We sell craft and science kits under our own brand and have them made under contract. Technology teachers ask us for a wooden sweeping robot that pupils of 12 and over build in a supervised class and then run at home. It should drive about on a desk or a smooth floor, pick up paper scraps and foam beads, and turn away by itself when it meets a wall or a table leg. Pupils should be able to follow by eye how it does so, with nothing to program.

The class has ordinary hand tools, wood glue and soldering irons. Units that need a press or special tools may come ready built. At home, the child must be able to empty the robot and change its cells without tools. The cells must be a common household size. It is used indoors, in dry rooms. Children lean on it, and hair or thread will jam its moving parts.

| Need | Target or limit |
|---|---|
| Yearly volume | 20,000 kits |
| Diameter | at most 225 mm |
| Height, ready to run | at most 90 mm |
| Mass with cells | at most 400 g |
| Supply | 6 V nominal, replaceable cells |
| Running time on fresh alkaline cells | at least 30 min |
| Speed on a smooth floor | 0.1 to 0.3 m/s |
| Width cleaned in one pass | at least 50 mm |
| Scraps held | 5 g; beads of 4 mm and larger must stay in while it runs |
| Clearance under everything but the wheels | at least 3 mm |
| Hand leaning on the top, over any wheel | 20 N |
| Moving parts jammed while switched on | no burn, no damage |

# The design

**What the brief asks of the machine**

The robot has two jobs, picking up scraps and driving, and both must fit under 90 mm. I plan for 320 g, so it weighs 3.1 N. The hard load is the hand: 20 N over one wheel, about 21 N with that wheel's share of the weight. The hard torque case is a jam, when a small motor behind a large reduction could break its own teeth.

**A round drum**

I choose a round drum, because a corner would catch when the robot turns beside a wall. Two plywood discs of 200 mm stand 50 mm apart, 15 mm above the floor. Two idlers carry the rear, and a swivelling drive turret with two wheels close together carries the nose.

A box of four plywood walls stands in the middle, 88 by 115.5 mm inside. The cells hang on either side of it and the drive stands in front.

AA cells would run longer, but four weigh about 92 g against 44 g for AAA and would use up much of the mass margin. The motors should draw about 0.25 and 0.15 A. Half an hour then takes 0.4 × 0.5 = 0.2 Ah, which an alkaline AAA can give. Four in series make 6 V.

**Lifting scraps through an open box**

A turning brush would wind up hair and thread, so I lift the scraps with air. A fan behind a filter would keep scraps off the blades, but it needs a tight box, and loose plywood tabs leak. I put the fan just above a 60 mm intake in the floor. It throws scraps up into the box, and the air leaves through slots 3 mm wide, which hold back 4 mm beads. The slots add up to 28 × 3 × 25 = 2,100 mm², against 1,930 mm² of open intake.

A bare intake would let fingers up to the fan, so the floor keeps five bars and a crossbar there, all 3 mm wide, with gaps of 8 mm. They take 900 of its 2,830 mm². A slim fingertip, 8.6 mm across and round at its end, dips 4.3 − √(4.3² − 4²) = 2.7 mm between them, and the fan turns 4.5 mm above their underside. The crossbar yields too, so I leave out its help: a finger that pokes with 10 N then bends the longest bar with up to 4 / 27 × 10 × 60 = 89 N mm, or 20 MPa. Thin plywood bears that only along its face grain, which has to run along the five bars.

The fan is polypropylene, 58 mm across with four blades, pressed on the 2 mm shaft of a 130 motor. An ABS clip hangs the motor from the top disc.

**Turning away without a sensor**

Two wheel motors with a bumper switch would work, but they add a third motor and a reversing circuit that a pupil can't follow by eye. I use one motor as a differential. An upright spindle turns a crown gear of 20 teeth, which drives a pinion of 10 on the wheel axle. The turret that holds this axle is free to swivel. While the robot rolls, the tyres' scrub holds the turret straight. When a wall stops the robot, the turret swings until the wheels can pull away.

This works only if the turret swings before the tyres spin:

- The tyres run 12.8 mm from the swivel axis, so swinging takes grip × 12.8 mm at the spindle.
- Spinning them takes grip × 8.5 mm × 2 / 0.9, or grip × 18.9 mm.

The turret gives way first. With 41 to 51 of the 107.5 mm wheelbase behind the centre of mass, the nose carries 1.2 to 1.5 N. At a friction of 0.7, the swing takes up to 1.5 × 0.7 × 12.8 = 13 mN m.

**From 10,000 rpm to a walking toy**

Three spur stages of 10 to 44 teeth, module 0.5, give 4.4³ = 85. The spindle turns at 117 rpm and the wheels at 235, so 17 mm tyres run at 0.21 m/s. Two stages would need 92-tooth wheels about 47 mm across. Three equal stages stay at 23 mm and use the same compound gear twice.

At 0.7 mN m from the motor and 90 % a stage, the spindle has 0.7 × 3.96³ = 43 mN m, over three times what the swing takes. Stalled, the motor would give 224 mN m, or 40 N on a crown tooth at 5.6 mm. An acetal clutch with three spring arms therefore sits inside the last wheel. It should slip at about 55 mN m, which leaves 10 N on the tooth.

Gears and clutch are moulded acetal, and the spur stages run greased in a case of clear ABS, as a black one would hide them. The spindle and drive axle are cold-formed from boron steel wire, hardened, and knurled where parts are pressed on. A hollow strut on the gear cover passes the nose load up to the top disc. The upright motor ends 2.8 mm under that disc, so this stack sets the 50 mm between the discs.

**Rear wheels on the box walls**

Separate brackets would need their own joints. Instead, each side wall runs down through a window in the floor as a lug. A flanged acetal bush in the lug carries a 2 mm spring-steel axle. The wheel's middle lies 6.75 mm beyond the bush, so 21 N bends the axle with 142 N mm, or 180 MPa. The lug sees 21 × 9.25 = 194 N mm on 23 mm of net width, or 5.6 MPa. If the hand also pushes sideways, friction of 0.7 adds 15 N at the floor, 10 mm below the axle. These 150 N mm bring the axle to about 370 MPa and the lug to 10 MPa, which both bear. Hubs are moulded polypropylene with natural rubber tyres.

**Bending 3 mm plywood round a drum**

The tightest bend has a radius of 57.8 mm. A solid strip would stretch by 1.5 / 57.8 = 2.6 % at its skin, more than plywood bears. Rows of slots 2.3 mm wide turn each half of the wall into a lattice whose links twist instead, and they let the air out. The strips stay flat at their tabs. Each tab is held between two spring fingers cut into the disc's rim, which press it by 0.05 mm each; that grip has still to be tested.

All the wood is laser cut from one thickness. Slits of 0.35 mm beside the fingers rule out a punching die, and 20,000 kits a year justify moulds for the small parts.

**Hatch, wiring and jams**

A brass friction hinge holds the rear hatch where it is left. Its drag is 10 mN m, and the lid of about 11 g needs 0.011 × 9.8 × 24 = 2.6 mN m. Cells snap out downward through windows in the floor. Fingertips have only 2.5 mm beside the holder, so a nylon ribbon, stuck to the holder's side, runs under both cells and pulls them out. Its tail ends 8 mm above the ground, which leaves 15 − 8 = 7 mm below the disc to pinch.

A latching switch on the top disc feeds both motors. A resettable fuse that holds 0.5 A guards the supply. Each motor has its own, which holds 0.3 A, trips at 0.6 A and lies against the can to feel its heat. Three leads pass through a 3.5 mm hole high in the box's front wall. Bundled, they need 2.15 × 1.4 = 3.0 mm; a 6 mm hole would let a 4 mm bead slip out beside them. The drive joins by a keyed plug, so the two halves of the drum come apart without unsoldering.

**Building and opening it**

The geared drive comes ready built, because its clutch and crown gear are pressed on with a nest and an anvil. The pupil does the rest:

1. Fit switch, hatch, posts, cell shelves and fan to the top disc.
2. Stand the box walls in it, thread the leads and solder.
3. Screw the drive to the bottom disc, join the discs and plug in the drive through the open side.
4. Fit the rear wheels and the cells, and run the robot once while its gears can be seen.
5. Wind on the two lattice strips, tab by tab.

For repair, the strips peel off first.

**Check against the brief**

| Target | Verdict |
|---|---|
| Diameter 225 mm | met: 200.6 mm over the bends of the wall |
| Height 90 mm | met: 80.1 mm over the button, hatch shut |
| Mass 400 g | met by estimate: 320 g; to be weighed |
| 6 V | met: four AAA in series |
| 30 min | to be tested; 0.2 Ah needed |
| 0.1 to 0.3 m/s | met by calculation: 0.21 m/s |
| Cleaned width 50 mm | to be tested; the intake is 60 mm wide, with five 3 mm bars across it |
| 5 g held, 4 mm beads | the 3 mm slots and the 3.5 mm lead hole are too small for a 4 mm bead; pick-up, and holding beads and 5 g above the intake, to be tested |
| Clearance 3 mm | met: 3.5 mm under the lugs, 4 mm under the turret |
| 20 N hand | to be tested: axle and lug bear it, but bush screws, turret and gear case are unproven |
| Jam | missed: on weak cells a jammed motor may not trip its fuse, and its cutout is still to be worked out; clutch to be tested |
| Emptying and cells without tools | emptying met: the hatch lifts by its handle and opens 88 × 47 mm of the box; cell change to be tested: each ribbon offers 7 mm to pinch below the disc |
| Turning away by itself | to be tested |
| Followed by eye | met in part: the turret's swing shows only from low down, and the lattice strips hide the spur gears after the first run |
| 20,000 a year | not shown yet: moulds suit the small parts, but the laser time for each kit's wood has to be worked out |
| Built with hand tools | to be tested: pupils press on the fan, rear hubs and collars; if they can't, those fits must be eased |

These weak spots stay open, and the reachable fan and the jammed motor have to be cured:

- Fingers can reach the fan through the open hatch, and nothing stops it then. The instructions have to warn of it, and it needs a safety test.
- Scraps that lie over the intake can drop out when the fan stops.
- A jammed motor should draw about 0.67 A from fresh cells, little above its fuse's trip current. On weak cells only the can's heat trips it.
- The clutch's torque will scatter with moulding and friction, perhaps from 42 to 72 mN m. The jam test has to cover both ends, with up to 72 / 5.6 = 13 N on the crown tooth.
- A hand that presses outside the wheels tips the drum onto its rim.

**What to do next**

The model that follows has neither the hatch switch of item 1 nor the cutouts of item 2. Items 1 to 3 hold up its release; item 4 waits for the buyer.

1. Put a switch at the hatch that cuts the fan motor. Hinge drag and the lid's weight hold the lid shut with 10 + 2.6 = 12.6 mN m, so 8 mm behind the hinge pin the switch may push with 1.5 N at most. Its travel, its fixing and the fan's run-down have to be worked out.
2. Add a self-resetting thermal cutout on each motor's can, and settle its temperature in the jam test. The fan's motor clip needs a second opening to make room for it. The clip's ribs leave only 7 mm of the can bare, so a cutout that short has to be found.
3. Test the intake's bars with small fingertips and for the loss in pick-up, and the pull ribbons with children's hands. Run the table's other tests too, and work out the laser time for each kit.
4. Ask the buyer whether the clear gear case, the first run without strips and a view of the turret from low down are enough. Ask too whether scraps may drop out when the fan stops, and whether the drum may tip under a hand outside the wheels.

design.py (build123d, millimetres) builds the pieces and their assembly, and ends with product, the parts list, where each made piece names the folder of its shop programs. Its other words: bodies: what moves as one, the first standing still; joins: how the copies of a body hold; joints: a tree, each at 0 in the pose drawn; flexible: thin and springy; stops: copies that meet at the end of a range; couples: gears, screws, belts and cables; rolls: how it runs on the floor; cables: drawn only; order: each copy with the way it comes from, and how far; show: about six seconds of the product at work; along: threaded on before the wire is fixed; in_place: wound, tied or threaded where it sits; yearly: how many are made in a year; spec: the ratings, loads, sizes and flows of such a product; drives: what moves each axis. Part 1 of 2:

FILE: design.py
"""Round plywood sweeping robot: a lattice drum with a fan, a dust box and a bump-and-go drive. +y is forward."""
import math

from build123d import *


UP = (Align.CENTER, Align.CENTER, Align.MIN)
DOWN = (Align.CENTER, Align.CENTER, Align.MAX)
SIDES = (1, -1)

# Drum
PLY = 3
DRUM_R = 100
FLOOR_GAP = 15
INSIDE_H = 50
DECK_Z = FLOOR_GAP + PLY
CEILING_Z = DECK_Z + INSIDE_H
TOP_Z = CEILING_Z + PLY
MIDDLE_Z = DECK_Z + INSIDE_H / 2
SLOT_PLAY = 0.25
TAB_CHAMFER = 0.4  # lead-in
INTAKE_D = 60
BAR_W, BAR_GAP, BARS = 3, 8, 5  # bars across the intake keep fingertips off the fan
POST_CIRCLE_R = 90.5
POST_AF = 5.5
POST_THREAD_L = 8
M3_HOLE = 3.2
SMALL_HOLE, SMALL_PILOT = 2.2, 1.5  # for 2 mm self-tapping screws
TINY_HOLE, TINY_PILOT = 1.9, 1.3  # for 1.7 mm self-tapping screws

# Lattice wall; lengths run along the middle of its thickness
WALL_R = 98  # at the tabs
WALL_H = INSIDE_H - 0.2
SEAM = 0.8
RIM_TAB, END_TAB = 10.5, 16
RIM_TAB_WIDTHS = [END_TAB, *6 * [RIM_TAB], END_TAB]
RIM_STEP = 180 / len(RIM_TAB_WIDTHS)
# The strip stays flat at its tabs and bends between them; each seam halves a bend
WALL_FLATS = [max(pair) / 2 for pair in zip([END_TAB, *RIM_TAB_WIDTHS], [*RIM_TAB_WIDTHS, END_TAB])]  # from a bend to the middle of either tab
WALL_BEND_R = [WALL_R - flat / math.tan(math.radians(RIM_STEP / 2)) for flat in WALL_FLATS]
WALL_SPANS = [flat + radius * math.radians(RIM_STEP / 2) for flat, radius in zip(WALL_FLATS, WALL_BEND_R)]
RIM_TABS = [(2 * sum(WALL_SPANS[:k + 1]) - WALL_SPANS[0], width) for k, width in enumerate(RIM_TAB_WIDTHS)]
WALL_L = RIM_TABS[-1][0] + WALL_SPANS[-1]
FINGER_W, FINGER_L, FINGER_SLIT = 2.5, 5.5, 0.35  # spring fingers beside each rim notch
FINGER_GRIP = 0.1  # two fingers' noses stand this much closer than the tab is wide: 17 N and 0.3% strain each, and a thumb seats a tab with 15 N
FINGER_NOSE_R, FINGER_LAND, FINGER_LEAD = 99.1, 0.4, 25  # a land, and outside it a lead-in of this angle
LATTICE_SLOT, LATTICE_BRIDGE, LATTICE_CORNER = 2.3, 2.2, 2
LATTICE_LONG = 21.8
LATTICE_RUN_OUT = 0.05  # the corners' arcs run out past the edges
LATTICE_FIRST = 3.3  # from the seam to the first column
LATTICE_BESIDE_TAB = 6.9  # from a tab's middle to an open column at its edge

# Dust box
BOX_X = 45.5
BOX_FRONT, BOX_REAR = 36, -82.5
SIDE_TAB_Y, SIDE_TAB = 2.5, 22
CROSS_TAB_X, CROSS_TAB = 19.5, 16
CORNER_TAB = 16  # corner joints of the box
VENT_W, VENT_H, VENT_PITCH = 3, 25, 12
SIDE_VENTS, SIDE_VENTS_Y, CROSS_VENTS = 8, -24.5, 6
LEAD_HOLE_D, LEAD_Z = 3.5, 62  # three leads are threaded through the front wall; no 4 mm bead follows them

# Lid
HATCH_W, HATCH_CORNER = 2 * BOX_X + PLY, 3
HATCH_REAR = BOX_REAR + PLY / 2
LID_PLAY = 0.4
LID_OPEN = 79
HINGE_Y = -33.5
HINGE_L, HINGE_W, HINGE_T, HINGE_CORNER = 25, 20, 0.6, 2.5
KNUCKLE_D, KNUCKLES, HINGE_PIN_D = 2.2, 4, 1.2
HINGE_RISE = 0.5  # the leaves are swaged: the pin lies this far over the top face, so that the edges of lid and disc never meet
HINGE_GAP = LID_PLAY / 2
HINGE_HEAD_D = 4  # countersunk flush, so that the leaves fold together
HINGE_HOLE_X, HINGE_HOLE_Y = 8.5, 6
HINGE_NOTCH_L, HINGE_NOTCH_W = 29, 5.5
HANDLE_Y = -40  # from the hinge pin
GLUE_PLAY = 0.1  # the handle is glued in its slot
HANDLE_W, HANDLE_TANG, HANDLE_H, HANDLE_CORNER = 36, 28, 9, 3
LID_MOST = 180 - round(math.degrees(math.atan((HANDLE_H - 2 * HINGE_RISE) / (-HANDLE_Y - PLY / 2))))  # folded back, the lid lies with its handle on the top disc

# Cells and switch
BAY_X, BAY_Y = 68.5, 8
BAY_W, BAY_L, WINDOW_CORNER = 29.5, 58, 2
HANGER_SPAN = 66
HANGER_L = 35
SHELF_W, SHELF_L, SHELF_EAR = 30, 54, 10
SHELF_Z = CEILING_Z - HANGER_L - PLY
CELL_D, CELL_L = 10.5, 44.3  # IEC R03 (AAA)
HOLDER_L, HOLDER_W, HOLDER_H, HOLDER_FLOOR = 52, 24.5, 12, 1.3
CELL_PITCH, CELL_Z = 11.5, 6.7
CELL_PLUS_X = 23.4
HOLDER_HOLES = [(-12, -CELL_PITCH / 2), (12, CELL_PITCH / 2)]
HOLDER_LIP, SPRING_PRESS = 0.3, 0.2
RIBBON_W, RIBBON_T, RIBBON_FOOT_Z, RIBBON_TAIL_Z = 10, 0.1, 1, 22  # the ends' heights are measured from the shelf
SWITCH_Y = 53.5
SWITCH_L, SWITCH_W, SWITCH_H = 18, 12, 6.3
SWITCH_RING_D, SWITCH_RING_H = 8.5, 1
BUTTON_D, BUTTON_H, BUTTON_TRAVEL = 4.8, 1.8, 1.5
TAG_W, TAG_T, TAG_END, TAG_SCREW_X = 5, 0.3, 18.5, 13
FUSE_D, FUSE_T, FUSE_PITCH, FUSE_LEG_D, FUSE_REACH = 7.9, 3.1, 5.1, 0.5, 9
MOTOR_FUSE_D, MOTOR_FUSE_Z = 7.4, 17.5  # lies against the can, this far from its front
JACK_W, JACK_L, JACK_H = 5.5, 7, 11  # the drive's keyed two-pin connector
PLUG_W, PLUG_L, PLUG_DEPTH, PLUG_HEAD_H, PLUG_KEY, PLUG_PITCH = 3.5, 5, 5.5, 2.5, 1.2, 2
WIRE_D, WIRE_HOLE_D, WIRE_HOLE_X, WIRE_HOLE_Y = 1.4, 2.8, 13.5, 61.5

# 130 can motor and 2 mm shafts
DC_MOTOR_D = 20.1  # can diameter
DC_MOTOR_FLATS = [15.1]  # thickness over the can's flats; none if it is round
DC_MOTOR_BODY = 25  # length of the can and its end cap
DC_MOTOR_CAP = 5  # length of the end cap
DC_MOTOR_TABS = 3  # length of the terminals behind it
DC_MOTOR_SHAFT = 2  # shaft diameter, round
DC_MOTOR_SHAFT_L = 9  # shaft's end from the front
DC_MOTOR_BOSS = 6.1  # boss round the shaft, diameter
DC_MOTOR_BOSS_H = 1.6  # boss height
DC_MOTOR_SCREWS = []  # threads in the front from the middle, along x; none if it is clamped
DC_MOTOR_THREAD = 0  # their thread
DC_MOTOR_VENTS = []  # cooling windows in the can, height; none if closed
MOTOR_TAG_Y = 0.33 * DC_MOTOR_D
MOTOR_TAG_Z = DC_MOTOR_BODY + DC_MOTOR_TABS - 0.5
MOTOR_FUSE_Y = (DC_MOTOR_D + FUSE_T) / 2
MOTOR_GRIP, MOTOR_SEAT_H = 0.08, 3
SHAFT_D, PRESS_GRIP, RUN_PLAY = 2, 0.05, 0.1
PRESS_BORE, RUN_BORE = SHAFT_D - PRESS_GRIP, SHAFT_D + RUN_PLAY
SHAFT_CHAMFER, LEAD_IN = 0.2, 0.3
DRAFT, ROOT_R, SMALL_ROOT_R = 1, 0.4, 0.25
SLOPE = math.tan(math.radians(DRAFT))

# Fan and its clip
FAN_Z, FAN_TURN = 22.5, -35  # rim of the dome; the way the first blade points
FAN_HUB_D, FAN_HUB_H, FAN_DOME_H, FAN_WALL = 16.5, 6.5, 3, 1.2
FAN_BOSS_D, FAN_BOSS_H, FAN_BORE_L = 4.6, 8, 7
BLADES, BLADE_T, BLADE_Z = 4, 1, 2.7
BLADE_EDGE = [(5, -4.5), (10, -8.5), (16, -12), (22, -14), (25.5, -13.5), (27.5, -9), (28, -2), (26.5, 5.5), (24, 11), (21, 12), (14, 8), (6, 3)]
BLADE_PITCHES = [(3, 24), (31, 11)]  # radius, blade angle
CLIP_Z, CLIP_W, CLIP_L, CLIP_WALL = 31.7, 20.5, 24.5, 1.3
CLIP_H = CEILING_Z - CLIP_Z
CLIP_SCREW_X = 13
CLIP_EAR_W, CLIP_EAR_H = 5, 4
CLIP_RIB_T, CLIP_RIB_H, CLIP_RIB_Y = 1.4, 13, 4
CLIP_NOTCH_W, CLIP_NOTCH_H = 12, 21.5
FAN_MOTOR_Z = CLIP_Z + CLIP_WALL

# Idlers
IDLER_Y, IDLER_D, IDLER_W, IDLER_X = -41, 20, 7.5, 51
IDLER_Z = IDLER_D / 2
IDLER_RIM_D, IDLER_BOSS_D, IDLER_WALL = 14, 5.5, 1.2
IDLER_AXLE_L, IDLER_BORE = 28, SHAFT_D - 0.08  # the axle is smooth, so hub and collar grip it tighter
BEAD_W, BEAD_H = 2, 0.6  # a bead round the hub keeps the tyre on
END_PLAY = 0.25
LUG_L, LUG_DROP, LUG_CORNER = 32, 11.5, 4
WELL_W = 16.5
BUSH_D, BUSH_L, BUSH_FLANGE_T, BUSH_SCREW_Y = 6, 5.5, 2.5, 5.5
SPIGOT_D, SPIGOT_L = 4.4, 4  # the bush runs on through the lug, up to the wheel
LUG_HOLE = SPIGOT_D + 0.2
COLLAR_L, COLLAR_X = 4, BOX_X - PLY / 2 - BUSH_L - END_PLAY
TYRE_STRETCH = 0.4

# Turret
TURRET_X, TURRET_Y, TURRET_HOLE_D = -3, 66.5, 42
WHEEL_D, WHEEL_W, WHEEL_X = 17, 4.4, 10.6
WHEEL_Z = WHEEL_D / 2
WHEEL_NOSE_D = 4.2
WHEEL_CORE_D, WHEEL_NECK_D, TYRE_LIP = 7.5, 5.4, 1  # the tyre's two lips close round the hub's core
DRIVE_AXLE_L = 2 * (WHEEL_X + WHEEL_W)
TURRET_D, TURRET_Z = 36, 4
TURRET_H = WHEEL_Z - TURRET_Z  # cup and lid meet at the axle
TURRET_FLOOR, TURRET_WALL = 1, 1.2
POCKET_X, POCKET_W = 9.5, 21
TURRET_SCREW, TURRET_BOSS_H = (6.2, 11.4), 4.6
SCREW_WELL_D, SCREW_WELL_H = 3.8, 1.8
PEG_Y, PEG_BAR, PEG_STEM, PEG_T = 8.2, 5, 3.4, 1.5
# Ribs tie the screw to the axle's bearings, so that the crown gear can't prise cup and lid apart before the clutch slips
CUP_RIB_X, CUP_RIB_Y, CUP_RIB_T, CUP_RIB_H = 3.3, 4.5, 1.1, 3.3
LID_RIB_PITCH = 4
DOME_D, DOME_W, DOME_H = 16.6, 10, 6.2  # houses the crown gear and the pinion
NECK_D, NECK_H = 6.6, 13.7  # above the axle; the neck swivels on the spindle, and its end carries the robot's nose

# Greased gear train and its case, measured from the turret's axis
MODULE, PRESSURE_ANGLE, SHIFT, BACKLASH = 0.5, 20, 0.3, 0.1
PINION_TEETH, WHEEL_TEETH, CROWN_TEETH = 10, 44, 20
ROOT_ROUND = 0.3  # depth of the rounded root under the flanks
STAGE = WHEEL_TEETH / PINION_TEETH
CENTRES = MODULE * (PINION_TEETH + WHEEL_TEETH) / 2
GEAR_W, GEAR_HUB_D, GEAR_RING_H = 2, 4, 0.4
PINION_W, STEP_PINION_W, GEAR_GAP = 3.5, 3.2, 0.7
CROWN_FACE, CROWN_TIP, CROWN_ROOT = 1.2, 2.3, 3.3  # tooth length; tips and roots above the axle
CROWN_R = MODULE * CROWN_TEETH / 2
CROWN_T, CROWN_HUB_D = 1.2, 4.6
AXLE_PINION_X = 4.4
THRUST_PLAY = 0.1
CASE_WALL, CASE_R = 1.2, 13.2
CASE_Z = WHEEL_Z + NECK_H + THRUST_PLAY
CASE_H = 13.7
COVER_Z = CASE_Z + CASE_H
DRIVE_MOTOR_X, DRIVE_MOTOR_Z = 25, COVER_Z + CASE_WALL
SLOW_X = DRIVE_MOTOR_X / 4 + 3 * CENTRES**2 / (4 * DRIVE_MOTOR_X)  # three equal centre distances in a zigzag
SLOW_AT = (SLOW_X, -math.sqrt(CENTRES**2 - SLOW_X**2))
FAST_AT = (DRIVE_MOTOR_X - SLOW_AT[0], -SLOW_AT[1])
CASE_END_X = 23
# The spindle runs in the case under its wheel and in the cover over it; the crown gear seats on its step, the clutch on its collar
SPINDLE_D, SPINDLE_COLLAR_D, SPINDLE_COLLAR_T, SPINDLE_STUB_L = 3, 7, 1, 3.5
SPINDLE_BORE = SPINDLE_D + RUN_PLAY
BEARING_D, CASE_BEARING_H, COVER_BEARING_H = 5.8, 3, 2.5
SPINDLE_STEP_Z = WHEEL_Z + DOME_H - TURRET_WALL - THRUST_PLAY
SPINDLE_Z = SPINDLE_STEP_Z - SPINDLE_STUB_L
SPINDLE_L = 27
SPINDLE_WHEEL_Z = CASE_Z + CASE_BEARING_H + THRUST_PLAY + SPINDLE_COLLAR_T
# The clutch's three spring arms drop into notches of the spindle wheel, and click over at more than twice the torque that swings the turret
WEB_D, WEB_T = 19.6, 1.1
CLUTCH_ROOM_R, NOTCHES, NOTCH_R, NOTCH_DEPTH = 8, 12, 1.5, 0.6
CLUTCH_HUB_D, ARM_H = 5.6, 1.9
CLUTCH_PLAY = 0.2  # the wheel slips freely under the arms and round the hub, which swells on the spindle's knurl
CLUTCH_H = WEB_T + CLUTCH_PLAY + ARM_H
ARMS, ARM_R, SPOKE_W, SPOKE_FILLET = 3, 6.6, 1.8, 0.7
ARM_ROOT_T, ARM_TIP_T, ARM_FILLET = 2.1, 1.1, 1.2  # each arm tapers over a quarter turn, from its spoke to its nose
NOSE_R, NOSE_PRESS = 1, 0.04
SLOW_Z = SPINDLE_WHEEL_Z + CLUTCH_H + GEAR_GAP - STEP_PINION_W
FAST_Z = SLOW_Z + GEAR_W + GEAR_GAP
GEAR_H = STEP_PINION_W + GEAR_W + GEAR_RING_H
PIN_L, PIN_BOSS_D, PIN_STOP_D = 14, 4.6, 3.6
PIN_SEAT, PIN_BORE = SHAFT_D - 0.02, SHAFT_D + 0.04  # pressed into the case; a close fit in the cover
PIN_Z = CASE_Z + CASE_WALL
PIN_END_ROOM = 0.7  # the cover seats on the case's wall over the longest ISO 2338 pin
PIN_HOLE_TOP = PIN_Z + PIN_L + PIN_END_ROOM - COVER_Z
CASE_FEET = [(38.5, 0.5), (18.5, -21)]
CASE_HEEL = (24, 11)
CASE_FOOT_D = 5.5
COVER_SCREWS = [(-6.5, 13), (30.3, -12.4)]
COVER_BOSS_D = 4.4
SOCKET_H = 7
STRUT_D, STRUT_TOP = 12, CEILING_Z - COVER_Z  # takes the turret's load straight up to the top disc
STRUT_BORE = 8.9
JACK_AT, JACK_SEAT_Z, JACK_LEDGE, JACK_SLOT = (7, 16.5), CASE_WALL + 5, 0.6, 3.8  # the connector stands in a pocket of the cover, with its leads out below
HOOK_W, HOOK_H, HOOK_T, HOOK_ROOT_T = 5, 2.8, 1.2, 1.6  # two hooks snap over the drive motor's end cap
HOOK_X, HOOK_TIP_X, HOOK_LEAN = DC_MOTOR_FLATS[0] / 2 + 0.1, DC_MOTOR_FLATS[0] / 2 - 1.1, 0.25
HOOK_Z = CASE_WALL + DC_MOTOR_BODY + 0.4
HOOK_WINDOW_X = 4.4


def polar(radius, degrees):
    return radius * math.cos(math.radians(degrees)), radius * math.sin(math.radians(degrees))


POSTS = [polar(POST_CIRCLE_R, angle) for angle in (30, 150, 270)]
HANGERS = [(side * BAY_X, BAY_Y + end * HANGER_SPAN / 2) for side in SIDES for end in SIDES]


# ---------------------------------------------------------------- plywood


def tab_outline(width):
    """A pair of tabs, one into each disc."""
    with BuildSketch() as tabs:
        Rectangle(width, INSIDE_H + 2 * PLY)
        chamfer(tabs.vertices(), TAB_CHAMFER)
    return tabs.sketch


def rim_notch(width):
    """A notch on +x for a flat tab: clear of it at the root, so that only the fingers' noses press, and flared to the rim."""
    nose = (width - FINGER_GRIP) / 2
    flank = [(WALL_R - PLY / 2, (width + SLOT_PLAY) / 2), (FINGER_NOSE_R - FINGER_LAND, nose), (FINGER_NOSE_R, nose),
             (DRUM_R, nose + (DRUM_R - FINGER_NOSE_R) * math.tan(math.radians(FINGER_LEAD)))]
    with BuildSketch() as notch:
        Polygon(*[(x, -y) for x, y in flank], *flank[::-1], align=None)
        with Locations(*[(DRUM_R, side * (width / 2 + FINGER_W)) for side in SIDES]):
            Rectangle(2 * FINGER_L, FINGER_SLIT)
    return notch.sketch


def disc_blank():
    """What both discs share: rim notches with their spring fingers, the box's slots and the posts' holes."""
    with BuildSketch() as disc:
        Circle(DRUM_R)
        for k, width in enumerate(RIM_TAB_WIDTHS):
            with PolarLocations(0, 2, start_angle=90 + (k + 0.5) * RIM_STEP):
                add(rim_notch(width), mode=Mode.SUBTRACT)
        with Locations(*[(side * BOX_X, SIDE_TAB_Y) for side in SIDES]):
            Rectangle(PLY + SLOT_PLAY, SIDE_TAB + SLOT_PLAY, mode=Mode.SUBTRACT)
        with Locations(*[(side * CROSS_TAB_X, y) for side in SIDES for y in (BOX_FRONT, BOX_REAR)]):
            Rectangle(CROSS_TAB + SLOT_PLAY, PLY + SLOT_PLAY, mode=Mode.SUBTRACT)
        with Locations(*POSTS):
            Circle(M3_HOLE / 2, mode=Mode.SUBTRACT)
    return disc.sketch


def hatch_shape(width, front, rear):
    with BuildSketch() as hatch:
        with Locations((0, (front + rear) / 2)):
            Rectangle(width, front - rear)
        fillet(hatch.vertices().group_by(Axis.Y)[0], HATCH_CORNER)
    return hatch.sketch


def hinge_pilot():
    """For a hinge screw, down from the top face: the head sinks through the leaf into the wood."""
    with BuildPart() as hole:
        Cylinder(SMALL_PILOT / 2, PLY, align=UP)
        with Locations((0, 0, PLY + HINGE_T)):
            Cone(0, HINGE_HEAD_D / 2, HINGE_HEAD_D / 2, align=DOWN)
    return hole.part


def make_top_disc():
    with BuildPart() as disc:
        with BuildSketch():
            add(disc_blank())
            add(hatch_shape(HATCH_W, HINGE_Y + HINGE_GAP, HATCH_REAR), mode=Mode.SUBTRACT)
            with Locations((0, HINGE_Y)):
                Rectangle(HINGE_NOTCH_L, HINGE_NOTCH_W, mode=Mode.SUBTRACT)
            with Locations(*HANGERS):
                Circle(M3_HOLE / 2, mode=Mode.SUBTRACT)
            for side in SIDES:
                with Locations((side * CLIP_SCREW_X, 0)):
                    Circle(SMALL_HOLE / 2, mode=Mode.SUBTRACT)
                with Locations((side * WIRE_HOLE_X, WIRE_HOLE_Y)):
                    Circle(WIRE_HOLE_D / 2, mode=Mode.SUBTRACT)
                with Locations((side * TAG_SCREW_X, SWITCH_Y)):
                    Circle(SMALL_PILOT / 2, mode=Mode.SUBTRACT)
        extrude(amount=PLY)
        with Locations(*[(side * HINGE_HOLE_X, HINGE_Y + HINGE_HOLE_Y) for side in SIDES]):
            add(hinge_pilot(), mode=Mode.SUBTRACT)
    return disc.part


def make_bottom_disc():
    with BuildSketch() as well:  # the side wall's lug and the idler share one window
        with Locations((BOX_X - (PLY + SLOT_PLAY - WELL_W) / 2, IDLER_Y)):
            Rectangle(WELL_W, LUG_L + SLOT_PLAY)
        fillet(well.vertices().group_by(Axis.X)[-1], WINDOW_CORNER)
    with BuildPart() as disc:
        with BuildSketch():
            add(disc_blank())
            Circle(INTAKE_D / 2, mode=Mode.SUBTRACT)
            with GridLocations(BAR_W + BAR_GAP, 0, BARS, 1):
                Rectangle(BAR_W, INTAKE_D + 2 * BAR_W)
            Rectangle(INTAKE_D + 2 * BAR_W, BAR_W)
            add([well.sketch, well.sketch.mirror(Plane.YZ)], mode=Mode.SUBTRACT)
            with Locations(*[(side * BAY_X, BAY_Y) for side in SIDES]):
                RectangleRounded(BAY_W, BAY_L, WINDOW_CORNER, mode=Mode.SUBTRACT)
            with Locations((TURRET_X, TURRET_Y)):
                Circle(TURRET_HOLE_D / 2, mode=Mode.SUBTRACT)
                with Locations(*CASE_FEET):
                    Circle(SMALL_PILOT / 2, mode=Mode.SUBTRACT)
        extrude(amount=PLY)
    return disc.part


def lattice_columns():
    """Places of the slot columns along the strip: evenly spaced from tab to tab, and mirrored about its middle."""
    tab = [at for at, _ in RIM_TABS]
    runs = [(4, tab[0]), (9, tab[1]), (10, tab[2] + LATTICE_BESIDE_TAB), (6, tab[3] - LATTICE_BESIDE_TAB), (6, WALL_L / 2)]
    half = [LATTICE_FIRST]
    for count, end in runs:
        start = half[-1]
        half += [start + (end - start) * (k + 1) / count for k in range(count)]
    return half + [WALL_L - at for at in half[-2::-1]]


def lattice_corner(x, side):
    """What rounds the two corners of a link at x; side is the way that the wood lies."""
    inset, size = LATTICE_CORNER - LATTICE_RUN_OUT, LATTICE_CORNER + LATTICE_RUN_OUT
    with BuildSketch() as corners:
        for end in SIDES:
            with Locations((x + side * inset, end * (WALL_H / 2 - inset))):
                with Locations((-side * size / 2, end * size / 2)):
                    Rectangle(size, size)
                Circle(LATTICE_CORNER, mode=Mode.SUBTRACT)
    return corners.sketch


def lattice_cuts():
    """Each column's place and its slots: two long ones, or a middle one and two that run out unless a tab covers them."""
    def clear_of_tabs(at):
        return all(abs(at - middle) > width / 2 for middle, width in RIM_TABS)

    cuts = []
    for k, at in enumerate(lattice_columns()):
        with BuildSketch() as column:
            if k % 2 == 0:
                with GridLocations(0, LATTICE_LONG + LATTICE_BRIDGE, 1, 2):
                    SlotOverall(LATTICE_LONG, LATTICE_SLOT, rotation=90)
            else:
                SlotOverall(LATTICE_LONG, LATTICE_SLOT, rotation=90)
                start = LATTICE_LONG / 2 + LATTICE_BRIDGE
                length = LATTICE_LONG if clear_of_tabs(at) else INSIDE_H / 2 - start
                with GridLocations(0, 2 * start + length, 1, 2):
                    SlotOverall(length, LATTICE_SLOT, rotation=90)
                for side in SIDES:
                    if clear_of_tabs(at) and clear_of_tabs(at + side * (LATTICE_SLOT / 2 + LATTICE_CORNER)):
                        add(lattice_corner(side * LATTICE_SLOT / 2, side))
        cuts.append((at, column.sketch))
    return cuts + [(SEAM / 2, lattice_corner(0, 1)), (WALL_L - SEAM / 2, lattice_corner(0, -1))]


def wall_line():
    """The middle of the wall's thickness, from a seam on +x round +y to a seam on -x."""
    seam = (WALL_R - WALL_BEND_R[0]) / math.cos(math.radians(RIM_STEP / 2)) + WALL_BEND_R[0]
    with BuildLine() as line:
        bend = JernArc((seam, 0), (0, 1), WALL_BEND_R[0], RIM_STEP / 2)
        for k in range(1, len(WALL_FLATS)):
            flat = PolarLine(bend @ 1, WALL_FLATS[k - 1] + WALL_FLATS[k], direction=bend % 1)
            bend = JernArc(flat @ 1, flat % 1, WALL_BEND_R[k], RIM_STEP if k < len(RIM_TABS) else RIM_STEP / 2)
    return line.wire()


def wall_plane(line, at):
    """Touches the wall so far along it; x runs along the strip, y up and z out."""
    along = line % (at / WALL_L)
    return Plane(origin=line @ (at / WALL_L), x_dir=along, z_dir=along.cross(Vector(0, 0, 1)))


def make_lattice_wall():
    """Half of the drum's wall as it sits."""
    line = wall_line()
    band = Face(line.offset_2d(PLY / 2))
    tabs = [extrude(wall_plane(line, at) * tab_outline(width), PLY / 2, both=True) for at, width in RIM_TABS]
    cutters = [extrude(wall_plane(line, at) * cut, PLY, both=True, dir=wall_plane(line, at).z_dir) for at, cut in lattice_cuts()]
    with BuildPart() as wall:
        with BuildSketch():
            add(band)
            with Locations((0, SEAM / 2)):
                Rectangle(3 * DRUM_R, 2 * DRUM_R, align=(Align.CENTER, Align.MIN), mode=Mode.INTERSECT)
        extrude(amount=WALL_H / 2, both=True)
        add(tabs)
        add(cutters, mode=Mode.SUBTRACT)
    return wall.part


def make_side_wall():
    """Drawn flat: x runs forward, y up from the middle of the drum's height."""
    axle = IDLER_Z - MIDDLE_Z
    with BuildPart() as wall:
        with BuildSketch() as outline:
            with Locations((IDLER_Y, FLOOR_GAP - LUG_DROP - MIDDLE_Z)):
                Rectangle(LUG_L, LUG_DROP + PLY, align=(Align.CENTER, Align.MIN))
            fillet(outline.vertices().group_by(Axis.Y)[0], LUG_CORNER)
            with Locations(((BOX_FRONT + BOX_REAR) / 2, 0)):
                Rectangle(BOX_FRONT - BOX_REAR + PLY, INSIDE_H)
            with Locations((SIDE_TAB_Y, 0)):
                add(tab_outline(SIDE_TAB))
            with Locations((BOX_FRONT, 0), (BOX_REAR, 0)):
                Rectangle(PLY + SLOT_PLAY, CORNER_TAB + SLOT_PLAY, mode=Mode.SUBTRACT)
            with Locations((SIDE_VENTS_Y, 0)), GridLocations(VENT_PITCH, 0, SIDE_VENTS, 1):
                Rectangle(VENT_W, VENT_H, mode=Mode.SUBTRACT)
            with Locations((IDLER_Y, axle)):
                Circle(LUG_HOLE / 2, mode=Mode.SUBTRACT)
                with GridLocations(2 * BUSH_SCREW_Y, 0, 2, 1):
                    Circle(SMALL_HOLE / 2, mode=Mode.SUBTRACT)
        extrude(amount=PLY)
    return wall.part


def cross_wall_outline():
    with BuildSketch() as outline:
        Rectangle(2 * BOX_X - PLY, INSIDE_H)
        Rectangle(2 * BOX_X + PLY, CORNER_TAB)
        with GridLocations(2 * CROSS_TAB_X, 0, 2, 1):
            add(tab_outline(CROSS_TAB))
        with GridLocations(VENT_PITCH, 0, CROSS_VENTS, 1):
            Rectangle(VENT_W, VENT_H, mode=Mode.SUBTRACT)
    return outline.sketch


def make_front_wall():
    with BuildPart() as wall:
        with BuildSketch():
            add(cross_wall_outline())
            with Locations((0, LEAD_Z - MIDDLE_Z)):
                Circle(LEAD_HOLE_D / 2, mode=Mode.SUBTRACT)
        extrude(amount=PLY)
    return wall.part


def make_rear_wall():
    with BuildPart() as wall:
        extrude(cross_wall_outline(), PLY)  # vents as in the front wall
    return wall.part


def make_lid():
    """The hinge pin lies along x at y = 0."""
    with BuildPart() as lid:
        with BuildSketch():
            add(hatch_shape(HATCH_W - 2 * LID_PLAY, -HINGE_GAP, HATCH_REAR + LID_PLAY - HINGE_Y))
            Rectangle(HINGE_NOTCH_L, HINGE_NOTCH_W, mode=Mode.SUBTRACT)
            with Locations((0, HANDLE_Y)):
                Rectangle(HANDLE_TANG + GLUE_PLAY, PLY + SLOT_PLAY, mode=Mode.SUBTRACT)
        extrude(amount=PLY)
        with Locations(*[(side * HINGE_HOLE_X, -HINGE_HOLE_Y) for side in SIDES]):
            add(hinge_pilot(), mode=Mode.SUBTRACT)
    return lid.part


def make_handle():
    """Its shoulders lie on y = 0."""
    with BuildPart() as handle:
        with BuildSketch() as outline:
            Rectangle(HANDLE_W, HANDLE_H, align=(Align.CENTER, Align.MIN))
            Rectangle(HANDLE_TANG, PLY + HANDLE_H, align=(Align.CENTER, Align.MAX))
            rows = outline.vertices().group_by(Axis.Y)
            fillet(rows[0] + rows[-1], HANDLE_CORNER)
        extrude(amount=PLY)
    return handle.part


def make_battery_shelf():
    """Drawn as the holder lies on it: the cells run along x."""
    with BuildPart() as shelf:
        with BuildSketch():
            RectangleRounded(SHELF_L, SHELF_W, WINDOW_CORNER)
            SlotCenterToCenter(HANGER_SPAN, SHELF_EAR)
            with Locations(*[(end * HANGER_SPAN / 2, 0) for end in SIDES], *HOLDER_HOLES):
                Circle(M3_HOLE / 2, mode=Mode.SUBTRACT)
        extrude(amount=PLY)
    return shelf.part


# ---------------------------------------------------------------- features of the mouldings


def boss(d, root, tip):
    """A round boss along z, d across at its root, with draft toward its tip."""
    height = abs(tip - root)
    with BuildPart() as stud:
        with Locations(Location((0, 0, root), (0 if tip > root else 180, 0, 0))):
            Cone(d / 2, d / 2 - height * SLOPE, height, align=UP)
    return stud.part


def bore(d, mouth, end):
    """A shaft's hole along z, with a lead-in at its mouth."""
    way = math.copysign(LEAD_IN, end - mouth)
    with BuildPart() as hole:
        with BuildSketch(Plane.XZ):
            Polygon((0, mouth), (d / 2 + LEAD_IN / 2, mouth), (d / 2, mouth + way), (d / 2, end), (0, end), align=None)
        revolve(axis=Axis.Z)
    return hole.part


def pilot(d, mouth, end):
    """A drafted hole along z for a self-tapping screw, d across at its middle."""
    return boss(d + abs(end - mouth) * SLOPE, mouth, end)


def roots(shape, z, *diameters):
    """The edges at height z where bosses of these diameters stand on a wall."""
    level = shape.edges().filter_by(GeomType.CIRCLE).filter_by_position(Axis.Z, z - 0.01, z + 0.01)
    return [edge for edge in level if any(abs(2 * edge.radius - d) < 0.01 for d in diameters)]


def motor_outline(grow=0):
    """The can of a 130 motor; its flats face along x."""
    with BuildSketch() as outline:
        Circle(DC_MOTOR_D / 2 + grow)
        Rectangle(DC_MOTOR_FLATS[0] + 2 * grow, 2 * DC_MOTOR_D, mode=Mode.INTERSECT)
    return outline.sketch


def motor_seat(height):
    """The room for a can that stands on z = 0: a straight seat that grips, a drafted guide and a lead-in."""
    with BuildPart() as seat:
        extrude(motor_outline(-MOTOR_GRIP / 2), MOTOR_SEAT_H)
        with BuildSketch(Plane.XY.offset(height)):
            add(motor_outline((height - MOTOR_SEAT_H) * SLOPE + 0.02))
        extrude(amount=MOTOR_SEAT_H - height, taper=DRAFT)
        with BuildSketch(Plane.XY.offset(height)):
            add(motor_outline(height * SLOPE + LEAD_IN / 2))
        extrude(amount=-0.8, taper=20)
    return seat.part


# ---------------------------------------------------------------- fan


def fan_hub(inset):
    """The domed hub, or the room in it that lies inset under its skin."""
    r = FAN_HUB_D / 2 - inset
    lean = FAN_HUB_H * SLOPE * (1 if inset else -2)
    with BuildPart() as hub:
        with BuildSketch(Plane.XZ):
            Ellipse(r, FAN_DOME_H - inset)
            Rectangle(r, FAN_DOME_H, align=(Align.MIN, Align.MAX), mode=Mode.INTERSECT)
            Polygon((0, 0), (r, 0), (r + lean, FAN_HUB_H), (0, FAN_HUB_H), align=None)
        revolve(axis=Axis.Z)
    return hub.part


def blade_sheet(under, over):
    """The twisted sheet that a blade along +x is cut from: so far under and over its middle surface."""
    with BuildPart() as sheet:
        for x, angle in BLADE_PITCHES:
            rise = FAN_HUB_D * math.tan(math.radians(angle))
            low, high = BLADE_Z - rise, BLADE_Z + rise
            with BuildSketch(Plane.YZ.offset(x)):
                Polygon((-FAN_HUB_D, low - under), (FAN_HUB_D, high - under), (FAN_HUB_D, high + over), (-FAN_HUB_D, low + over), align=None)
        loft(ruled=True)
    return sheet.part


def make_fan():
    with BuildPart() as blade:
        with BuildSketch():
            with BuildLine():
                Spline(*BLADE_EDGE)
                Line(BLADE_EDGE[-1], BLADE_EDGE[0])
            make_face()
        extrude(amount=FAN_HUB_D, both=True)
        add(blade_sheet(BLADE_T / 2, BLADE_T / 2), mode=Mode.INTERSECT)
    with BuildPart() as fan:
        add(fan_hub(0))
        with PolarLocations(0, BLADES):
            add(blade.part)
        add(fan_hub(FAN_WALL), mode=Mode.SUBTRACT)
        add(boss(FAN_BOSS_D, FAN_WALL / 2 - FAN_DOME_H, FAN_BOSS_H))
        add(bore(PRESS_BORE, FAN_BOSS_H, FAN_BOSS_H - FAN_BORE_L), mode=Mode.SUBTRACT)
    return fan.part


def clip_sleeve(inset):
    """The clip's sleeve, or the room in it; it narrows toward its floor at z = 0."""
    grow = 2 * (CLIP_H * SLOPE - inset)
    with BuildPart() as sleeve:
        with BuildSketch(Plane.XY.offset(CLIP_H)):
            RectangleRounded(CLIP_W + grow, CLIP_L + grow, 2 - inset)
        extrude(amount=inset - CLIP_H, taper=DRAFT)
        if inset:
            fillet(sleeve.edges().group_by(Axis.Z)[0], ROOT_R)
    return sleeve.part


def clip_notch():
    """Takes the motor's fuse at the front, and lets the leads and the heat out."""
    with BuildPart() as notch:
        with BuildSketch(Plane.XZ.offset(-DC_MOTOR_D / 2)):
            with Locations((0, CLIP_H - CLIP_NOTCH_H / 2)):
                Trapezoid(CLIP_NOTCH_W, CLIP_NOTCH_H, 85, rotation=180)
        extrude(amount=-CLIP_EAR_W)
    return notch.part


def make_motor_clip():
    with BuildPart() as ribs:
        with BuildSketch(Plane.XY.offset(CLIP_WALL)):
            with GridLocations(0, 2 * CLIP_RIB_Y, 1, 2):
                Rectangle(CLIP_W - CLIP_WALL, CLIP_RIB_T)
            Rectangle(CLIP_RIB_T, CLIP_L - CLIP_WALL)
        extrude(amount=CLIP_RIB_H, taper=DRAFT)
        with Locations((0, 0, CLIP_WALL)):
            add(motor_seat(CLIP_RIB_H), mode=Mode.SUBTRACT)
    with BuildPart() as clip:
        add(clip_sleeve(0))
        with BuildSketch(Plane.XY.offset(CLIP_H)):
            SlotCenterToCenter(2 * CLIP_SCREW_X, CLIP_EAR_W)
        extrude(amount=-CLIP_EAR_H, taper=DRAFT)
        add([clip_sleeve(CLIP_WALL), clip_notch()], mode=Mode.SUBTRACT)
        add(ribs.part)
        Cylinder(DC_MOTOR_BOSS / 2 + 0.1, CLIP_WALL, align=UP, mode=Mode.SUBTRACT)
        with GridLocations(2 * CLIP_SCREW_X, 0, 2, 1):
            add(pilot(SMALL_PILOT, CLIP_H, CLIP_H - CLIP_EAR_H), mode=Mode.SUBTRACT)
    return clip.part


# ---------------------------------------------------------------- gears


def half_tooth(teeth, shift, radius):
    """Half of the angle, in radians, that an involute tooth takes at this radius."""
    pressure = math.radians(PRESSURE_ANGLE)
    here = math.acos(min(1, MODULE * teeth / 2 * math.cos(pressure) / radius))
    at_pitch = (math.pi / 2 + 2 * shift * math.tan(pressure) - BACKLASH / 2 / MODULE) / teeth
    return at_pitch + math.tan(pressure) - pressure - math.tan(here) + here


def gear_outline(teeth, shift):
    """A spur gear with a tooth on +x and fully rounded roots."""
    pitch = MODULE * teeth / 2
    tip, root = pitch + MODULE * (1 + shift), pitch - MODULE * (1.25 - shift)
    foot = root + ROOT_ROUND

    def flank(k, side, radius):
        return polar(radius, k * 360 / teeth + side * math.degrees(half_tooth(teeth, shift, radius)))

    with BuildSketch() as outline:
        with BuildLine():
            for k in range(teeth):
                for side in SIDES:
                    ThreePointArc(*[flank(k, side, radius) for radius in (foot, (foot + tip) / 2, tip)])
                Line(flank(k, -1, tip), flank(k, 1, tip))
                ThreePointArc(flank(k, 1, foot), polar(root, (k + 0.5) * 360 / teeth), flank(k + 1, -1, foot))
        make_face()
    return outline.sketch


def make_pinion():
    with BuildPart() as pinion:
        extrude(gear_outline(PINION_TEETH, SHIFT), PINION_W)
        add(bore(PRESS_BORE, PINION_W, 0), mode=Mode.SUBTRACT)
    return pinion.part


def make_compound_gear():
    with BuildPart() as gear:
        extrude(gear_outline(PINION_TEETH, SHIFT), STEP_PINION_W)
        with BuildSketch(Plane.XY.offset(STEP_PINION_W)):
            add(gear_outline(WHEEL_TEETH, -SHIFT))
        extrude(amount=GEAR_W)
        add(boss(GEAR_HUB_D, GEAR_H - GEAR_RING_H, GEAR_H))
        fillet(roots(gear, GEAR_H - GEAR_RING_H, GEAR_HUB_D), SMALL_ROOT_R)
        add(bore(RUN_BORE, 0, GEAR_H), mode=Mode.SUBTRACT)
    return gear.part


def make_spindle_wheel():
    """Sits on the clutch's hub, between the spindle's collar and the clutch's arms."""
    with BuildPart() as wheel:
        Cylinder(WEB_D / 2, WEB_T, align=UP)
        with BuildSketch(Plane.XY.offset(WEB_T)):
            add(gear_outline(WHEEL_TEETH, -SHIFT))
            Circle(CLUTCH_ROOM_R, mode=Mode.SUBTRACT)
            with PolarLocations(CLUTCH_ROOM_R + NOTCH_DEPTH - NOTCH_R, NOTCHES):
                Circle(NOTCH_R, mode=Mode.SUBTRACT)
        extrude(amount=GEAR_W)
        Cylinder((CLUTCH_HUB_D + CLUTCH_PLAY) / 2, WEB_T, align=UP, mode=Mode.SUBTRACT)
    return wheel.part


def make_clutch():
    """Each arm reaches from its spoke to its nose the way that the spindle turns, so that the wheel pulls on it."""
    with BuildSketch() as arm:
        with BuildLine():
            outer, inner = [ThreePointArc((-side * SPOKE_W / 2, -ARM_R - side * ARM_ROOT_T / 2), polar(ARM_R + side * (ARM_ROOT_T + ARM_TIP_T) / 4, -45),
                                          (ARM_R + side * ARM_TIP_T / 2, 0)) for side in SIDES]
            TangentArc(inner @ 1, outer @ 1, tangent=inner % 1)
            Polyline(outer @ 0, (-SPOKE_W / 2, 0), (SPOKE_W / 2, 0), inner @ 0)
        make_face()
        fillet(arm.vertices().sort_by(Axis.Y)[:2], ARM_FILLET)
        with Locations((CLUTCH_ROOM_R + NOTCH_DEPTH + NOSE_PRESS - NOSE_R, 0)):
            Circle(NOSE_R)
    with BuildPart() as clutch:
        with BuildSketch(Plane.XY.offset(WEB_T + CLUTCH_PLAY)) as arms:
            Circle(CLUTCH_HUB_D / 2)
            with PolarLocations(0, ARMS):
                add(arm.sketch)
            offset(amount=SPOKE_FILLET)
            offset(amount=-SPOKE_FILLET)
        extrude(amount=ARM_H)
        Cylinder(CLUTCH_HUB_D / 2, WEB_T + CLUTCH_PLAY, align=UP)
        chamfer(clutch.edges().group_by(Axis.Z)[0], LEAD_IN)
        add(bore(SPINDLE_D - PRESS_GRIP, 0, CLUTCH_H), mode=Mode.SUBTRACT)
    return clutch.part


def make_crown_gear():
    """A face gear: at each radius its tooth is the rack that the pinion rolls on there. The roots lie on z = 0."""
    with BuildPart() as tooth:
        for radius in (CROWN_R, CROWN_R + CROWN_FACE):
            rolling = radius * PINION_TEETH / CROWN_TEETH
            lean = math.tan(math.acos(CROWN_R * math.cos(math.radians(PRESSURE_ANGLE)) / radius))
            half = rolling * (math.pi / PINION_TEETH - half_tooth(PINION_TEETH, SHIFT, rolling)) - BACKLASH / 2
            root, tip = half + (CROWN_ROOT - rolling) * lean, half + (CROWN_TIP - rolling) * lean
            with BuildSketch(Plane.YZ.offset(radius)):
                Polygon((-root, 0), (-tip, CROWN_TIP - CROWN_ROOT), (tip, CROWN_TIP - CROWN_ROOT), (root, 0), align=None)
        loft(ruled=True)
    top = SPINDLE_STEP_Z - WHEEL_Z - CROWN_ROOT
    with BuildPart() as crown:
        Cylinder(CROWN_R + CROWN_FACE + 0.3, CROWN_T, align=UP)
        with PolarLocations(0, CROWN_TEETH, start_angle=180 / CROWN_TEETH):
            add(tooth.part)
        add([boss(NECK_D, CROWN_T, top), boss(CROWN_HUB_D, 0, top - SPINDLE_STUB_L)])
        fillet(roots(crown, 0, CROWN_HUB_D), ROOT_R)
        add(bore(PRESS_BORE, top, top - SPINDLE_STUB_L), mode=Mode.SUBTRACT)
    return crown.part


# ---------------------------------------------------------------- gear case


def case_outline(radius):
    with BuildSketch() as outline:
        Polygon((0, 0), SLOW_AT, (CASE_END_X, 0), FAST_AT, align=None)
        offset(amount=radius)
    return outline.sketch


def make_gear_case():
    """The underside of its floor lies on z = 0, the turret's axis on the origin."""
    deck = DECK_Z - CASE_Z
    with BuildPart() as room:
        with BuildSketch(Plane.XY.offset(CASE_H)):
            add(case_outline(CASE_R - CASE_WALL))
        extrude(amount=CASE_WALL - CASE_H, taper=DRAFT)
        fillet(room.edges().group_by(Axis.Z)[0], ROOT_R)
    with BuildPart() as case:
        with BuildSketch():
            add(case_outline(CASE_R))
            with Locations(*COVER_SCREWS):
                Circle(COVER_BOSS_D / 2)
            for foot in CASE_FEET:
                SlotCenterPoint((Vector(foot) + Vector(SLOW_AT)) / 2, foot, CASE_FOOT_D)
        extrude(amount=CASE_WALL)
        with BuildSketch(Plane.XY.offset(CASE_WALL)):
            add(case_outline(CASE_R))
        extrude(amount=CASE_H - CASE_WALL, taper=DRAFT)
        with Locations(*COVER_SCREWS):
            add(boss(COVER_BOSS_D, CASE_WALL, CASE_H))
        add(room.part, mode=Mode.SUBTRACT)
        with Locations(*CASE_FEET):
            add(boss(CASE_FOOT_D - 0.4, 0, deck))
            add(boss(SMALL_HOLE + 0.15, deck, CASE_WALL), mode=Mode.SUBTRACT)
        with Locations(CASE_HEEL):
            add(boss(2 * CASE_WALL, 0, deck))
        with Locations(COVER_SCREWS[1]):
            add(boss(COVER_BOSS_D - 0.2, 0, deck))
        with Locations(*COVER_SCREWS):  # pilots from above, cored from below
            add([pilot(TINY_PILOT, CASE_H, CASE_H / 2), boss(SMALL_HOLE, deck, CASE_H / 2 - CASE_WALL)], mode=Mode.SUBTRACT)
        add(boss(BEARING_D, CASE_WALL, CASE_BEARING_H))
        add(bore(SPINDLE_BORE, CASE_BEARING_H, 0), mode=Mode.SUBTRACT)
        for at, gear_z in ((SLOW_AT, SLOW_Z), (FAST_AT, FAST_Z)):
            with Locations(at):
                add(boss(PIN_BOSS_D, CASE_WALL, gear_z - THRUST_PLAY - CASE_Z))
                add(bore(PIN_SEAT, gear_z - THRUST_PLAY - CASE_Z, PIN_Z - CASE_Z), mode=Mode.SUBTRACT)
        fillet(roots(case, CASE_WALL, BEARING_D, PIN_BOSS_D), ROOT_R)
    return case.part


def beside_motor(section, width):
    """A section in x and z on both flats of the drive motor, with draft on its sides."""
    with BuildPart() as pair:
        with BuildSketch(Plane.XZ):
            Polygon(*section, align=None)
            mirror(about=Plane.YZ)
        extrude(amount=width, both=True)
        with BuildSketch():
            Rectangle(2 * DC_MOTOR_D, width)
        extrude(amount=HOOK_Z + HOOK_H, taper=DRAFT, mode=Mode.INTERSECT)
    return Pos(DRIVE_MOTOR_X, 0) * pair.part


def motor_hooks():
    root, top = HOOK_X + HOOK_LEAN, HOOK_Z + HOOK_H
    return beside_motor([(root, 0), (root + HOOK_ROOT_T, 0), (HOOK_X + HOOK_T, top), (root, top),
                         (HOOK_TIP_X + 0.05, HOOK_Z + 0.5), (HOOK_TIP_X, HOOK_Z), (HOOK_X, HOOK_Z)], HOOK_W)


def hook_windows():
    """Through these the mould reaches the hooks' undersides."""
    return beside_motor([(HOOK_WINDOW_X, 0), (HOOK_X + HOOK_LEAN, 0), (HOOK_X, HOOK_Z), (HOOK_WINDOW_X + HOOK_Z * SLOPE, HOOK_Z)], HOOK_W + 0.2)


def jack_pocket():
    """Grips the connector over a ledge; its leads leave by a slot toward the motor."""
    top = JACK_SEAT_Z + MOTOR_SEAT_H
    with BuildPart() as pocket:
        with BuildSketch(Plane.XY.offset(CASE_WALL)):
            RectangleRounded(JACK_W + 2 * CASE_WALL, JACK_L + 2 * CASE_WALL, CASE_WALL)
        extrude(amount=top - CASE_WALL, taper=DRAFT)
        with BuildSketch(Plane.XY.offset(JACK_SEAT_Z)):
            Rectangle(JACK_W - MOTOR_GRIP, JACK_L - MOTOR_GRIP)
        extrude(amount=MOTOR_SEAT_H, mode=Mode.SUBTRACT)
        chamfer(pocket.faces().sort_by(Axis.Z)[-1].inner_wires()[0].edges(), LEAD_IN)
        with BuildSketch(Plane.XY.offset(top)):
            Rectangle(JACK_W - 2 * JACK_LEDGE, JACK_L - 2 * JACK_LEDGE)
            Rectangle(JACK_W, JACK_SLOT, align=(Align.MIN, Align.CENTER))
        extrude(amount=CASE_WALL - top, taper=DRAFT, mode=Mode.SUBTRACT)
    return pocket.part

def make_gear_cover():
    with BuildPart() as cover:
        with BuildSketch():
            add(case_outline(CASE_R))
            with Locations(*COVER_SCREWS):
                Circle(COVER_BOSS_D / 2)
                Circle(TINY_HOLE / 2, mode=Mode.SUBTRACT)
            with Locations(JACK_AT):
                RectangleRounded(JACK_W + 2 * CASE_WALL, JACK_L + 2 * CASE_WALL, CASE_WALL)
        extrude(amount=CASE_WALL)
        with Locations(JACK_AT):
            add(jack_pocket())
        with BuildSketch(Plane.XY.offset(CASE_WALL)):
            with Locations((DRIVE_MOTOR_X, 0)):
                add(motor_outline(CASE_WALL + 0.1))
        extrude(amount=SOCKET_H, taper=DRAFT)
        with Locations((DRIVE_MOTOR_X, 0, CASE_WALL)):
            add(motor_seat(SOCKET_H), mode=Mode.SUBTRACT)
        add([boss(STRUT_D, CASE_WALL, STRUT_TOP), boss(BEARING_D, 0, -COVER_BEARING_H), motor_hooks()])
        add([boss(STRUT_BORE, STRUT_TOP, CASE_WALL), bore(SPINDLE_BORE, -COVER_BEARING_H, CASE_WALL), hook_windows()], mode=Mode.SUBTRACT)
        with Locations((DRIVE_MOTOR_X, 0)):
            Cylinder(DC_MOTOR_BOSS / 2 + 0.05, CASE_WALL, align=UP, mode=Mode.SUBTRACT)
        for at, gear_z in ((SLOW_AT, SLOW_Z), (FAST_AT, FAST_Z)):  # blind holes shut the pins in, and the pins locate the cover
            tip = gear_z + GEAR_H + 2 * THRUST_PLAY - COVER_Z
            with Locations(at):
                add([boss(PIN_STOP_D, 0, tip), boss(PIN_BOSS_D, CASE_WALL, PIN_HOLE_TOP + CASE_WALL)])
                add(bore(PIN_BORE, tip, PIN_HOLE_TOP), mode=Mode.SUBTRACT)
        fillet(roots(cover, 0, PIN_STOP_D, BEARING_D) + roots(cover, CASE_WALL, PIN_BOSS_D, STRUT_D), SMALL_ROOT_R)
    return cover.part


# ---------------------------------------------------------------- turret and wheels


def turret_drum(inset, root, tip):
    """The turret with its two wheel pockets, or the room in it, with draft from root to tip."""
    with BuildPart() as drum:
        add(boss(TURRET_D - 2 * inset, root, tip))
        with BuildSketch(Plane.XY.offset(tip)):
            grow = 2 * (inset + abs(tip - root) * SLOPE)
            with GridLocations(2 * POCKET_X + POCKET_W, 0, 2, 1):
                Rectangle(POCKET_W + grow, POCKET_W + grow)
        extrude(amount=root - tip, taper=DRAFT, mode=Mode.SUBTRACT)
    return drum.part


def peg_outlines(grow):
    """Two T-shaped pegs key the lid to the cup."""
    with BuildSketch() as pegs:
        for side in SIDES:
            with Locations((0, side * PEG_Y)):
                Rectangle(PEG_BAR + 2 * grow, PEG_T + 2 * grow)
            with Locations((0, side * (PEG_Y + PEG_STEM / 2))):
                Rectangle(PEG_T + 2 * grow, PEG_STEM + 2 * grow)
    return pegs.sketch


def axle_bearing():
    """Half of it lies in the turret's cup and half in its lid."""
    with BuildPart() as bearing:
        Cylinder(RUN_BORE / 2, 2 * WHEEL_X, rotation=(0, 90, 0))
    return bearing.part


def turret_rib(x, thick):
    """Runs along y at x, from beside the axle to the middle of the turret's wall."""
    with BuildSketch() as rib:
        with Locations((x, CUP_RIB_Y)):
            Rectangle(thick, TURRET_D / 2, align=(Align.CENTER, Align.MIN))
        Circle((TURRET_D - TURRET_WALL) / 2, mode=Mode.INTERSECT)
    return rib.sketch


def make_turret_cup():
    room = turret_drum(TURRET_WALL, TURRET_H, TURRET_FLOOR)
    with BuildPart() as cup:
        add(turret_drum(0, 0, TURRET_H))
        add(room.fillet(ROOT_R, room.edges().group_by(Axis.Z)[0]), mode=Mode.SUBTRACT)
        with BuildSketch(Plane.XY.offset(TURRET_FLOOR)):
            add(turret_rib(CUP_RIB_X, CUP_RIB_T))
            with Locations((0, CUP_RIB_Y)):
                Rectangle(2 * POCKET_X - TURRET_WALL, CUP_RIB_T)
        extrude(amount=CUP_RIB_H, taper=DRAFT)
        with Locations((0, 0, TURRET_H)):
            add(axle_bearing(), mode=Mode.SUBTRACT)
        extrude(peg_outlines(0.02), TURRET_FLOOR, mode=Mode.SUBTRACT)
        with Locations(TURRET_SCREW):
            add(boss(SCREW_WELL_D + 2 * TURRET_FLOOR, TURRET_FLOOR, SCREW_WELL_H + TURRET_WALL))
            add(boss(SCREW_WELL_D, 0, SCREW_WELL_H), mode=Mode.SUBTRACT)
            Cylinder(TINY_HOLE / 2, SCREW_WELL_H + TURRET_WALL, align=UP, mode=Mode.SUBTRACT)
    return cup.part


def turret_dome(inset):
    """The dome over the gears, or the room in it."""
    with BuildPart() as dome:
        with BuildSketch():
            Rectangle(2 * (POCKET_X - inset), DOME_W - 2 * inset)
        extrude(amount=DOME_H - inset, taper=DRAFT)
        add(boss(DOME_D - 2 * inset, 0, DOME_H - inset))
    return dome.part


def make_turret_lid():
    screw_seat = SCREW_WELL_H + TURRET_WALL - TURRET_H
    with BuildPart() as lid:
        add([turret_drum(0.05, 0, TURRET_WALL + 0.2), turret_dome(0), boss(NECK_D, DOME_H, NECK_H)])
        fillet(roots(lid, DOME_H, NECK_D), ROOT_R)
        for side in SIDES:
            extrude(turret_rib(TURRET_SCREW[0] + side * LID_RIB_PITCH / 2, TURRET_WALL), DOME_H, taper=DRAFT)
        add([turret_dome(TURRET_WALL), axle_bearing()], mode=Mode.SUBTRACT)
        add(bore(SPINDLE_BORE, NECK_H, DOME_H - TURRET_WALL), mode=Mode.SUBTRACT)
        extrude(peg_outlines(0), TURRET_FLOOR / 3 - TURRET_H, taper=DRAFT)
        with Locations(TURRET_SCREW):
            add([boss(COVER_BOSS_D - 0.4, 0, screw_seat), boss(COVER_BOSS_D - 0.4, 0, TURRET_BOSS_H)])
            add(pilot(TINY_PILOT, screw_seat, TURRET_BOSS_H), mode=Mode.SUBTRACT)
    return lid.part


def make_drive_hub():
    """The tyre's inner face lies on z = 0."""
    spacer = POCKET_X + END_PLAY - WHEEL_X
    with BuildPart() as hub:
        with Locations((0, 0, WHEEL_W / 2)):
            Cylinder(WHEEL_CORE_D / 2, WHEEL_W - 2 * TYRE_LIP)
        chamfer(hub.edges().group_by(Axis.Z)[-1], LEAD_IN)
        add([boss(WHEEL_NECK_D, TYRE_LIP, spacer), boss(WHEEL_NOSE_D, WHEEL_W - TYRE_LIP, WHEEL_W)])
        add(bore(PRESS_BORE, spacer, WHEEL_W), mode=Mode.SUBTRACT)
    return hub.part


def make_drive_tyre():
    with BuildPart() as tyre:
        Cylinder(WHEEL_D / 2, WHEEL_W, align=UP)
        fillet(tyre.edges().filter_by(GeomType.CIRCLE), 0.6)
        with Locations((0, 0, WHEEL_W / 2)):
            Cylinder((WHEEL_CORE_D - TYRE_STRETCH) / 2, WHEEL_W - 2 * TYRE_LIP, mode=Mode.SUBTRACT)
        Cylinder(WHEEL_NECK_D / 2, TYRE_LIP, align=UP, mode=Mode.SUBTRACT)
        Cylinder(WHEEL_NOSE_D / 2, WHEEL_W, align=UP, mode=Mode.SUBTRACT)
    return tyre.part


def idler_bead(rim_d):
    """The bead round the middle of a rim of this diameter, or its groove in the tyre."""
    with BuildPart() as bead:
        with Locations((0, 0, IDLER_W / 2)):
            Cylinder(rim_d / 2 + BEAD_H, BEAD_W)
        chamfer(bead.edges().filter_by(GeomType.CIRCLE), BEAD_H / 2)
    return bead.part


def make_idler_hub():
    """The tyre's inner face lies on z = 0; the hub is cored from the outer side."""
    spacer = BOX_X - PLY / 2 + SPIGOT_L + END_PLAY - IDLER_X
    with BuildPart() as hub:
        add([boss(IDLER_RIM_D, IDLER_W / 2, 0), boss(IDLER_RIM_D, IDLER_W / 2, IDLER_W), idler_bead(IDLER_RIM_D)])
        chamfer(hub.edges().group_by(Axis.Z)[-1], LEAD_IN)
        add(boss(IDLER_RIM_D - 2 * IDLER_WALL, IDLER_W, IDLER_WALL), mode=Mode.SUBTRACT)
        add([boss(IDLER_BOSS_D, 0, spacer), boss(IDLER_BOSS_D - 1, IDLER_WALL, IDLER_W)])
        fillet(hub.edges().filter_by_position(Axis.Z, IDLER_WALL - 0.01, IDLER_WALL + 0.01), ROOT_R)
        add(bore(IDLER_BORE, spacer, IDLER_W), mode=Mode.SUBTRACT)
    return hub.part


def make_idler_tyre():
    with BuildPart() as tyre:
        Cylinder(IDLER_D / 2, IDLER_W, align=UP)
        fillet(tyre.edges().filter_by(GeomType.CIRCLE), 1)
        Cylinder((IDLER_RIM_D - TYRE_STRETCH) / 2, IDLER_W, align=UP, mode=Mode.SUBTRACT)
        add(idler_bead(IDLER_RIM_D - TYRE_STRETCH), mode=Mode.SUBTRACT)
    return tyre.part


def make_axle_bush():
    """The flange's back lies on z = 0."""
    with BuildPart() as bush:
        with BuildSketch():
            SlotCenterToCenter(2 * BUSH_SCREW_Y, BUSH_D + 0.4)
        extrude(amount=BUSH_FLANGE_T)
        add([boss(BUSH_D, BUSH_FLANGE_T, BUSH_L), boss(SPIGOT_D, 0, -SPIGOT_L)])
        chamfer(bush.edges().group_by(Axis.Z)[0], LEAD_IN)
        add(bore(RUN_BORE, BUSH_L, -SPIGOT_L), mode=Mode.SUBTRACT)
        with GridLocations(2 * BUSH_SCREW_Y, 0, 2, 1):
            add(bore(SMALL_PILOT, 0, BUSH_FLANGE_T), mode=Mode.SUBTRACT)
    return bush.part


def make_collar():
    with BuildPart() as collar:
        add(boss(BUSH_D, 0, COLLAR_L))
        add(bore(IDLER_BORE, 0, COLLAR_L), mode=Mode.SUBTRACT)
    return collar.part


def shaft(length):
    with BuildPart() as rod:
        Cylinder(SHAFT_D / 2, length, align=UP)
        chamfer(rod.edges().filter_by(GeomType.CIRCLE), SHAFT_CHAMFER)
    return rod.part


def make_idler_axle():
    return shaft(IDLER_AXLE_L)  # hard-drawn wire


def make_drive_axle():
    return shaft(DRIVE_AXLE_L)  # knurled under both hubs and the pinion
